Our cell-culture customers move liquid between bottles and tubes with hand-held pipette controllers. We need a sterile, single-use plastic serological pipette of 25 mL to go with them.

1. It delivers 25 mL within 2%, with water at 20 °C. The user reads the level by eye.
2. Scale steps are no coarser than 0.25 mL, and the scale runs at least 5 mL past 25.
3. It fits the usual controller: a soft silicone nose, tapering inside from 9.3 to 4.3 mm over 22 mm, made for the standard 8.0 mm mouth end. Pushing it on takes no more than 25 N, and it stays on when full.
4. It is no longer than 340 mm, for work under a cabinet sash. It enters mouths 25 mm wide and reaches the bottom of a bottle 225 mm deep with the controller outside.
5. With the controller shut, a full 25 mL hangs for 15 seconds without a drip. With air let in, it runs out in under 10 seconds.
6. Users touch the end against the vessel wall. It must take 1 N sideways there.
7. Droplets must not reach the controller in normal use.
8. It handles water, buffers and culture media from 4 to 40 °C, never solvents. Storage and transport run from -20 to 50 °C. Nothing may leach into the liquid.
9. We wrap each one and have it irradiated, to a sterility assurance of one in a million. It must stand that.
10. It weighs no more than 15 g, since customers pay for waste by weight.
11. We need 5,000,000 a year at no more than €0.15 each before wrapping.

The maker is a clean-room plastics converter. Its moulding presses open no more than 150 mm, and its line has no hand assembly.

# The design

**What the liquid and the hand ask for**

The user reads a volume as a height, so the inside of the tube is the measuring instrument. Two per cent of 25 mL is 0.5 mL, and that has to cover bore, scale and any liquid left behind.

The other loads are small. A column about 250 mm high needs 2.5 kPa of suction (1000 × 9.81 × 0.25), so the path from outlet to controller must be airtight at that level. The push into the nose is up to 25 N along the axis. The hard case is 1 N sideways at the outlet, because nearly the whole length of the pipette is its lever and the standard 8 mm mouth end must carry it.

**Choosing the bore between two lengths**

A narrow bore spreads the scale but makes the pipette long. At 11 mm, each millilitre takes 10.5 mm. A 30 mL line would then stand about 300 mm up the barrel, and with the ends added the pipette passes 340 mm. At 18 mm, each millilitre takes only 3.9 mm. Steps of 0.2 mL would be 0.8 mm apart, too close to read past printed lines 0.3 mm wide. The pipette would also be too short to reach the bottom of a 225 mm bottle, unless plain tube were added.

I take 13.2 mm. The area is 136.8 mm², so a millilitre is 7.31 mm high and a 0.2 mL step is 1.46 mm. I prefer steps of 0.2 mL over 0.25 mL because every line then falls on an even tenth. The pipette comes out 309 mm long.

**One tube and two moulded ends**

Moulding the whole pipette in one piece fails twice. The press cannot open far enough to release it, and a long core needs draft. Even half a degree a side widens the bore by 4.4 mm over 250 mm, which ruins an even scale.

Heating a plain tube and drawing down its ends saves two pieces. But the inside of a drawn end depends on how the soft plastic stretches. A 10% change in a tip that holds 1.7 mL would use 0.17 mL of the 0.5 mL allowed. Drawing also leaves the sealing diameter of the mouth end less certain.

So the barrel is an extruded tube, 250 mm long, and the short ends are injection moulded. Each process does what it is accurate at, and a machine can put the three together.

**Clear, light and cheap: polystyrene**

Polypropylene is cloudy, which hurts reading. Polycarbonate is clear and tougher but costs more, and the €0.15 decides against it. Medical polystyrene is clear and stands water, media and irradiation. It would not survive solvents or an autoclave, and the brief asks for neither.

The mouthpiece carries no scale, so it can be milky. It is high-impact polystyrene, because a stem in the clear grade could snap at a knock.

**A barrel that measures**

The barrel is 15 mm outside with a 0.9 mm wall. It holds about four fifths of the plastic, so its wall sets the mass. At 1.1 mm, with the same bore, it would gain 2.5 g and take the pipette past 15 g.

Extrusion with vacuum sizing must hold the bore to 0.05 mm. That error moves the 25 mL reading by 0.18 mL (23.3 mL × 2 × 0.05 / 13.2). An error of 0.14 mm would use up the whole tolerance.

The scale is printed on the smooth outside, so nothing notches the wall. It runs from 2 to 32 mL in 151 lines. The 25 mL line stands 171.3 mm above the barrel's lower end, counting the 1.72 mL held below. Lines for whole millilitres up to 25 wrap 270° round, so a user can level the eye by seeing the line go straight. Those above 25 are shorter, which marks them as extra. Each whole millilitre has its number, 2.5 mm high, just above its line and to the left of the short lines. Without numbers a user would have to count, and one line too many is 1 mL, twice the error allowed. About 3.6 mL of barrel remains above the top line.

**An outlet that runs but does not drip**

Emptying time follows the ratio of bore area to outlet area. With a 2.4 mm outlet, gravity takes about 4.6 s to lower the level from the 25 mL line to the tip, using a discharge factor of 0.8. At 1.6 mm it would take over 10 s. A much wider outlet would drain faster, but its water surface is easier to disturb, and then air gets in and it drips. A parallel land 1.5 mm long finishes the outlet.

**Joints without glue**

Solvent or adhesive could leach into the sample, so both ends are ultrasonically welded, polystyrene to polystyrene. Each end piece has a spigot 1.2 mm long that fills the bore at its root and tapers to 13.0 mm, which centres it. Beside it, a ridge 0.3 mm high and 0.6 mm wide lands in the middle of the 0.9 mm wall and melts.

The barrel's ends must be cut square within half a degree. That is 0.13 mm across the tube, which the ridge can take up.

The spigot narrows the passage by 0.6 mm a side. A flat ledge there would hold liquid back, so it slopes at 45° and leaves a lip of only 0.15 mm.

**The stem in the silicone nose**

The stem is 8.0 mm at its end and 22 mm long. It meets the nose 5.7 mm in. At 15 mm in, the nose's own bore is 5.9 mm, so the stem stretches it by about 2 mm, and that squeeze seals and holds. Half a degree of draft a side takes the stem to 8.4 mm at its root. One mould half forms the whole stem, so no seam runs along the sealing face.

**Stopping droplets**

A welded membrane would also stop a flood, but it adds a joining step and air drag. The cost aim favours a bought plug of bonded polyolefin fibre, 6.3 mm across and 14 mm long. The stem's bore squeezes it by 10 to 14%, so it needs no glue. An inward rib with a 4.8 mm opening keeps it from being pushed into the barrel.

**Order of assembly**

1. Extrude, cut and print the barrel, and blow it clean.
2. Weld on the mouthpiece, then the tip.
3. Test both welds for leaks while the stem is still open.
4. Push the plug down the stem onto its rib.

**Check against the brief**

1. 25 mL within 2%: to be tested with weighed water. The bore takes 0.18 of the 0.5 mL.
2. Scale: met, with 0.2 mL steps and 7 mL above 25.
3. Controller: the stem has the standard 8.0 mm end. The push is to be tested; I estimate 20 N at 15 mm. The hold is also to be tested, but a pipette filled to the top line weighs only about 0.45 N.
4. Size: met. It is 309 mm long and 15 mm across, with 294 mm below the nose.
5. Hanging and emptying: both to be tested. The 4.6 s leaves out the tip's own contents and the plug's drag.
6. 1 N sideways: to be tested. Where the nose begins to grip, the plain bending stress is 7 MPa (299 N mm / 42 mm³). Corners may double that to 14 MPa. The mouthpiece's high-impact polystyrene yields at some 20 MPa and then bends. The clear grade can break at about 40 MPa, so about 3 N could snap a stem made of it. A knock against a bottle can reach that, and the break would leave a sharp stub and spill the culture. Irradiated samples must prove that the high-impact grade still bends.
7. Droplets: to be tested. The plug is not a valve, and an overfilled pipette will wet it.
8. Liquids: polystyrene suits them and the temperatures, and no glue touches the sample. Leaching is to be tested.
9. Irradiation and sterility: to be tested on wrapped samples.
10. Mass: met, at about 13 g.
11. Cost: not costed. The thin extruded barrel, polystyrene for all three rigid pieces, the glue-free joints and the bought plug serve it. An output of 5,000,000 a year isn't shown either. The price of each piece and the cycle times of the line must be worked out with the maker before release.

design.py (build123d, millimetres) builds the pieces and their assembly, and ends with product, the parts list, where each made piece names the folder of its shop programs. Its other words: bodies: what moves as one, the first standing still; joins: how the copies of a body hold; order: each copy with the way it comes from, and how far; stands: false if it is held, hung or bolted down; yearly: how many are made in a year; spec: the ratings, loads, sizes and flows of such a product.

FILE: design.py
"""Disposable serological pipette, 25 mL: graduated barrel, welded tip and mouthpiece, fibre plug."""
from math import pi, radians, tan

from build123d import *
from build123d.topology.shape_core import SkipClean


LENGTH = 309
WALL = 1.5  # of the moulded end pieces
TAPER = 2 * tan(radians(0.5))  # their draft, on the diameter

# Barrel: extruded tube, vacuum-sized to 0.05 in the bore, cut to length and printed
BARREL_D = 15
BARREL_WALL = 0.9
BORE = BARREL_D - 2 * BARREL_WALL

# Ultrasonic joint of both end pieces: a short tapered spigot centres it, and slopes to a lip so that the barrel drains
SPIGOT_L = 1.2
SPIGOT_END_D = BORE - 0.2  # it fills the bore at its root
SPIGOT_BORE = BARREL_D - 2 * WALL
LIP_D, SLOPE_L = SPIGOT_END_D - 0.3, 0.35
# The energy director meets the barrel's square-cut end; its melt shuts the seam and fills the spigot's play
RIDGE_H, RIDGE_W, CREST_W = 0.3, 0.6, 0.1
RIDGE_D = BARREL_D - BARREL_WALL

# Tip
TIP_L = 32
CONE_L = 29.5
TIP_END_D = 4.8
TIP_END_R = 0.4
CONE_BLEND_R = 5
OUTLET_D = 2.4
OUTLET_LAND = 1.5  # parallel, against dripping
SLOPE_Z = TIP_L + SPIGOT_L - SLOPE_L
FUNNEL_D = SPIGOT_BORE - TAPER * (SLOPE_Z - CONE_L)

# Mouthpiece
MOUTH_L = 27
STEM_L = 22
STEM_D = 8  # serological pipette mouth end, for the 9.3 to 4.3 rubber nose of a controller; at the end that seals
STEM_END_R = 0.3
STEM_ROOT_R = 1  # the neck that carries a side load on the tip
SHOULDER_R = 2.2
THROAT_R = 1.5
STEM_BORE = 5.4
LEAD_IN_W, LEAD_IN_L = 0.6, 1.5  # guides the plug in
RIB_BORE, RIB_L, RIB_FLANK, RIB_TOP = 4.8, 0.9, 0.3, 9  # an inward rib stops the plug
SHOULDER_Z = MOUTH_L - STEM_L

# Filter plug, at its free size: the stem squeezes it
PLUG_D = 6.3
PLUG_L = 14

BARREL_L = LENGTH - TIP_L - MOUTH_L

# Graduation; its angles go round the barrel from the side that faces the user
FIRST_ML, NOMINAL_ML, LAST_ML = 2, 25, 32
DIVISIONS = 5  # to a mL
LINE_W = 0.3
LINE_DEPTH = 0.05  # the lines are ink on the smooth tube, and nothing cuts its wall; they are drawn engraved
LONG_ARC = (-135, 135)
EXTRA_ARC = (-20, 90)  # the whole mL above the nominal volume
TICK_ARC = (-20, 60)

# Numbers of the whole mL, in straight strokes; each stands just above its line, to the left of the short ones
FIGURE_W, FIGURE_H = 1.5, 2.5
FIGURE_RISE = 0.75  # from the middle of the line to the middle of the lowest stroke
UNITS_AT, FIGURE_STEP = -30, 15  # angles: the middle of the last figure, and the way to the one before it
# The middle of each stroke, in half widths across and quarter heights up
STROKES = {"a": (0, 4), "b": (1, 3), "c": (1, 1), "d": (0, 0), "e": (-1, 1), "f": (-1, 3), "g": (0, 2)}
FIGURES = {"0": "abcdef", "1": "bc", "2": "abdeg", "3": "abcdg", "4": "bcfg",
           "5": "acdfg", "6": "acdefg", "7": "abc", "8": "abcdefg", "9": "abcdfg"}


def frustum(d1, d2, height):
    return pi * height * (d1 * d1 + d1 * d2 + d2 * d2) / 12


ML_PITCH = 1000 / (pi * BORE**2 / 4)
TIP_ML = (frustum(OUTLET_D, OUTLET_D, OUTLET_LAND)
          + frustum(OUTLET_D, FUNNEL_D, CONE_L - OUTLET_LAND)
          + frustum(FUNNEL_D, SPIGOT_BORE, SLOPE_Z - CONE_L)
          + frustum(SPIGOT_BORE, LIP_D, SLOPE_L)) / 1000


def level(ml):
    """How high this volume stands above the barrel's lower end, once the tip is welded on."""
    return SPIGOT_L + (ml - TIP_ML) * ML_PITCH


GRADUATION = [
    (LONG_ARC, range(FIRST_ML, NOMINAL_ML + 1)),
    (EXTRA_ARC, range(NOMINAL_ML + 1, LAST_ML + 1)),
    (TICK_ARC, [ml + k / DIVISIONS for ml in range(FIRST_ML, LAST_ML) for k in range(1, DIVISIONS)]),
]


def half_section(*corners):
    """The outline of a round piece, from its corners as (diameter, height)."""
    Polygon(*[(d / 2, z) for d, z in corners], align=None)


def round_corner(section, d, z, radius):
    fillet(section.vertices().sort_by_distance((d / 2, z, 0))[0], radius)


def ridge(seam, way):
    """Corners of an energy director, from the outside in."""
    crest = seam + way * RIDGE_H
    return [(RIDGE_D + RIDGE_W, seam), (RIDGE_D + CREST_W, crest), (RIDGE_D - CREST_W, crest), (RIDGE_D - RIDGE_W, seam)]


def joint(seam, way, collar_l):
    """Corners of a joint, from the collar's edge at the seam over ridge, spigot and lip to the bore."""
    lip = seam + way * SPIGOT_L
    return [(BARREL_D - TAPER * collar_l, seam), *ridge(seam, way),
            (BORE, seam), (SPIGOT_END_D, lip), (LIP_D, lip), (SPIGOT_BORE, lip - way * SLOPE_L)]


def scale_line(start, end):
    """One round-bottomed line, from angle start to angle end."""
    radius = (LINE_W**2 / 4 + LINE_DEPTH**2) / (2 * LINE_DEPTH)
    with BuildPart() as line:
        with BuildSketch(Plane.XZ.rotated((0, 0, start))):
            with Locations((BARREL_D / 2 - LINE_DEPTH + radius, 0)):
                Circle(radius)
        revolve(axis=Axis.Z, revolution_arc=end - start)
    return line.part


def number_figure(strokes):
    """One figure of a number, at angle 0, for a line at z = 0."""
    across, up = (FIGURE_W - LINE_W) / 2, (FIGURE_H - LINE_W) / 4
    with BuildPart() as figure:
        with BuildSketch(Plane.YZ):
            for stroke in strokes:
                x, y = STROKES[stroke]
                with Locations((x * across, FIGURE_RISE + y * up)):
                    if x:
                        Rectangle(LINE_W, 2 * up + LINE_W)
                    else:
                        Rectangle(FIGURE_W, LINE_W)
        extrude(amount=BARREL_D)
        # What is left reaches only the lines' depth into the tube
        Cylinder(BARREL_D / 2 - LINE_DEPTH, 2 * BARREL_D, rotation=(0, 0, 180), mode=Mode.SUBTRACT)
    return figure.part


def make_barrel():
    """Graduated tube, with its lower end on z = 0. Its outside is one strip for each band of the scale."""
    lines = [(scale_line(*arc), volumes) for arc, volumes in GRADUATION]
    figures = [(digit, number_figure(strokes)) for digit, strokes in FIGURES.items()]
    bands = sorted({*LONG_ARC, *EXTRA_ARC, *TICK_ARC})
    with SkipClean(), BuildPart() as barrel:
        with BuildLine() as outside:
            for start, end in zip(bands, bands[1:] + [bands[0] + 360]):
                CenterArc((0, 0), BARREL_D / 2, start, end - start)
        extrude(Face(outside.wire(), [Wire.make_circle(BORE / 2)]), BARREL_L, dir=(0, 0, 1), clean=False)
        # Drawn as welded: the melted ridges are sunk into the square-cut ends
        with BuildSketch(Plane.XZ):
            half_section(*ridge(0, 1))
            half_section(*reversed(ridge(BARREL_L, -1)))
        revolve(axis=Axis.Z, clean=False, mode=Mode.SUBTRACT)
        for line, volumes in lines:
            with Locations([(0, 0, level(ml)) for ml in volumes]):
                add(line, clean=False, mode=Mode.SUBTRACT)
        for digit, figure in figures:
            places = [Location((0, 0, level(ml)), (0, 0, UNITS_AT - k * FIGURE_STEP))
                      for ml in range(FIRST_ML, LAST_ML + 1)
                      for k, character in enumerate(reversed(str(ml))) if character == digit]
            with Locations(places):
                add(figure, clean=False, mode=Mode.SUBTRACT)
    return barrel.part


def make_tip():
    """Cone, collar and spigot, with the outlet on z = 0."""
    with BuildPart() as tip:
        with BuildSketch(Plane.XZ) as section:
            half_section(
                (OUTLET_D, 0), (TIP_END_D, 0), (BARREL_D, CONE_L),
                *joint(TIP_L, 1, TIP_L - CONE_L),
                (FUNNEL_D, CONE_L), (OUTLET_D, OUTLET_LAND))
            round_corner(section, TIP_END_D, 0, TIP_END_R)
            round_corner(section, BARREL_D, CONE_L, CONE_BLEND_R)
        revolve(axis=Axis.Z)
    return tip.part


def make_mouthpiece():
    """Spigot, shoulder and stem, with the seam on z = 0."""
    ceiling, rib_foot, mouth = SHOULDER_Z - WALL, RIB_TOP - RIB_L, MOUTH_L - LEAD_IN_L
    ceiling_d = SPIGOT_BORE - TAPER * (SPIGOT_L - SLOPE_L + ceiling)
    throat_d = STEM_BORE + TAPER * (rib_foot - ceiling)
    mouth_d = STEM_BORE + TAPER * (mouth - RIB_TOP)
    root_d = STEM_D + TAPER * STEM_L
    with BuildPart() as mouthpiece:
        with BuildSketch(Plane.XZ) as section:
            half_section(
                *reversed(joint(0, -1, SHOULDER_Z)),
                (BARREL_D, SHOULDER_Z), (root_d, SHOULDER_Z), (STEM_D, MOUTH_L),
                (mouth_d + 2 * LEAD_IN_W, MOUTH_L), (mouth_d, mouth),
                (STEM_BORE, RIB_TOP), (RIB_BORE, RIB_TOP - RIB_FLANK), (RIB_BORE, rib_foot + RIB_FLANK), (STEM_BORE, rib_foot),
                (throat_d, ceiling), (ceiling_d, ceiling))
            round_corner(section, BARREL_D, SHOULDER_Z, SHOULDER_R)
            round_corner(section, ceiling_d, ceiling, SHOULDER_R - WALL)
            round_corner(section, root_d, SHOULDER_Z, STEM_ROOT_R)
            round_corner(section, throat_d, ceiling, THROAT_R)
            round_corner(section, STEM_D, MOUTH_L, STEM_END_R)
        revolve(axis=Axis.Z)
    return mouthpiece.part


def make_filter_plug():
    with BuildPart() as plug:
        Cylinder(PLUG_D / 2, PLUG_L, align=(Align.CENTER, Align.CENTER, Align.MIN))
    return plug.part


def on_axis(x):
    """A point on the axis, x from the outlet, as the pipette lies on the bench."""
    return [x, 0, BARREL_D / 2]


def along(x):
    """A piece's place there, with the middle of the long lines toward -y."""
    return Plane(on_axis(x), x_dir=(0, -1, 0), z_dir=(1, 0, 0)).location


MOUTH_X = TIP_L + BARREL_L

if __name__ == "__main__":
    assembly = Compound(children=[
        along(TIP_L) * make_barrel(),  # Barrel-1
        along(0) * make_tip(),  # Tip-1
        along(MOUTH_X) * make_mouthpiece(),  # Mouthpiece-1
        along(MOUTH_X + RIB_TOP) * make_filter_plug(),  # Filter plug-1
    ])

# Handling: fingers take the plain barrel under the shoulder; the stem wedges in the controller's nose
INSERTION = 15
BY_BARREL = {"grip": "Barrel-1", "at": on_axis(MOUTH_X - 15)}
IN_NOSE = {"mate": "nose", "hold": "controller", "by": ["squeeze of the controller's silicone nose"],
           "source": "worked for an assumed nose: modulus 2 MPa, wall 2.5, friction 0.6"}

product = {
    "name": "Serological pipette, 25 mL",
    "yearly": 5_000_000,
    "pieces": {
        "Barrel": {"folder": "barrel", "material": "PS medical", "finish": "clear"},
        "Tip": {"folder": "tip", "material": "PS medical", "finish": "clear"},
        "Mouthpiece": {"folder": "mouthpiece", "material": "PS high-impact", "finish": "white"},  # it bends where clear PS snaps
        "Filter plug": {"bought": f"porous pipette filter plug {PLUG_D} x {PLUG_L}, bonded polyolefin fibre",
                        "material": "felt", "finish": "white felt", "grams": 0.08},
    },
    "bodies": {"pipette": ["Barrel-1", "Tip-1", "Mouthpiece-1", "Filter plug-1"]},
    "joins": [
        ["Mouthpiece-1", "Barrel-1", "weld"],  # ultrasonic
        ["Tip-1", "Barrel-1", "weld"],  # ultrasonic
        ["Filter plug-1", "Mouthpiece-1", "press"],  # the soft plug is squeezed by 10 to 14%, and stands on the rib
    ],
    "order": [
        {"put": ["Barrel-1"]},
        {"put": ["Mouthpiece-1"], "from": [1, 0, 0], "travel": 3 * SPIGOT_L},
        {"put": ["Tip-1"], "from": [-1, 0, 0], "travel": 3 * SPIGOT_L},
        {"put": ["Filter plug-1"], "from": [1, 0, 0], "travel": MOUTH_L},
    ],
    "stands": False,  # it hangs in a hand-held controller
    "spec": {
        "size": [LENGTH, BARREL_D, BARREL_D],
        "grams": 13,
        "mates": [["Mouthpiece-1", "serological pipette"]],
        "wetted": ["Tip-1", "Barrel-1"],
        "meets": ["water"],
        "range_c": [-20, 50],
        # The pressure is suction in filling: the head of water at the top line
        "flows": [
            {"of": "water", "bar": 0.025, "in": on_axis(1), "out": on_axis(TIP_L + level(LAST_ML)), "bore": 2.3},
            {"of": "air", "bar": 0.025, "in": on_axis(TIP_L + level(LAST_ML)), "out": on_axis(LENGTH - 1)},
        ],
        "loads": [
            {"on": "Mouthpiece-1", "newtons": 20, "way": [-1, 0, 0], "at": on_axis(LENGTH)},  # pushed into the nose
            {"on": "Tip-1", "newtons": 1, "way": [0, 1, 0], "at": on_axis(0)},  # touched off on a vessel
        ],
        "acts": [
            {"act": "lift", "mate": "bench", "from": 0, "to": 100, **BY_BARREL, "hold": "bench",
             "by": ["its weight"], "curve": [[0, 0], [1, 0.13], [100, 0.13]], "source": "worked"},
            {"act": "peel wrapper", "mate": "wrapper", "from": 0, "to": 50, **BY_BARREL, "hold": "wrapper",
             "by": ["adhesive"], "curve": [[0, 0], [3, 6], [10, 3], [50, 3]], "source": "estimated"},
            {"act": "push into controller", "from": 0, "to": INSERTION, **BY_BARREL, **IN_NOSE,
             "curve": [[0, 0], [6, 0.1], [10, 3.6], [13, 11], [INSERTION, 20]]},
            {"act": "slide wrapper off", "mate": "wrapper", "from": 0, "to": LENGTH, **BY_BARREL, "hold": "controller",
             "by": ["rub of the wrapper's film"], "curve": [[0, 0], [5, 0.5], [MOUTH_X, 0.1], [LENGTH, 0]], "source": "estimated"},
            {"act": "touch off", "mate": "vessel wall", "from": 0, "to": 5, **BY_BARREL, "hold": "vessel",
             "by": ["rub of the tip on the vessel's wall"], "curve": [[0, 0], [1, 0.3], [5, 0.3]], "source": "estimated"},
            {"act": "twist loose", "from": 0, "to": 90, **BY_BARREL, **IN_NOSE,
             "curve": [[0, 0], [10, 81], [20, 65], [90, 62]]},
            {"act": "pull out of controller", "from": INSERTION, "to": 0, **BY_BARREL, **IN_NOSE,
             "curve": [[INSERTION, 0], [14.5, 14], [13, 9], [10, 3], [6, 0.1], [0, 0.1]]},
        ],
    },
}
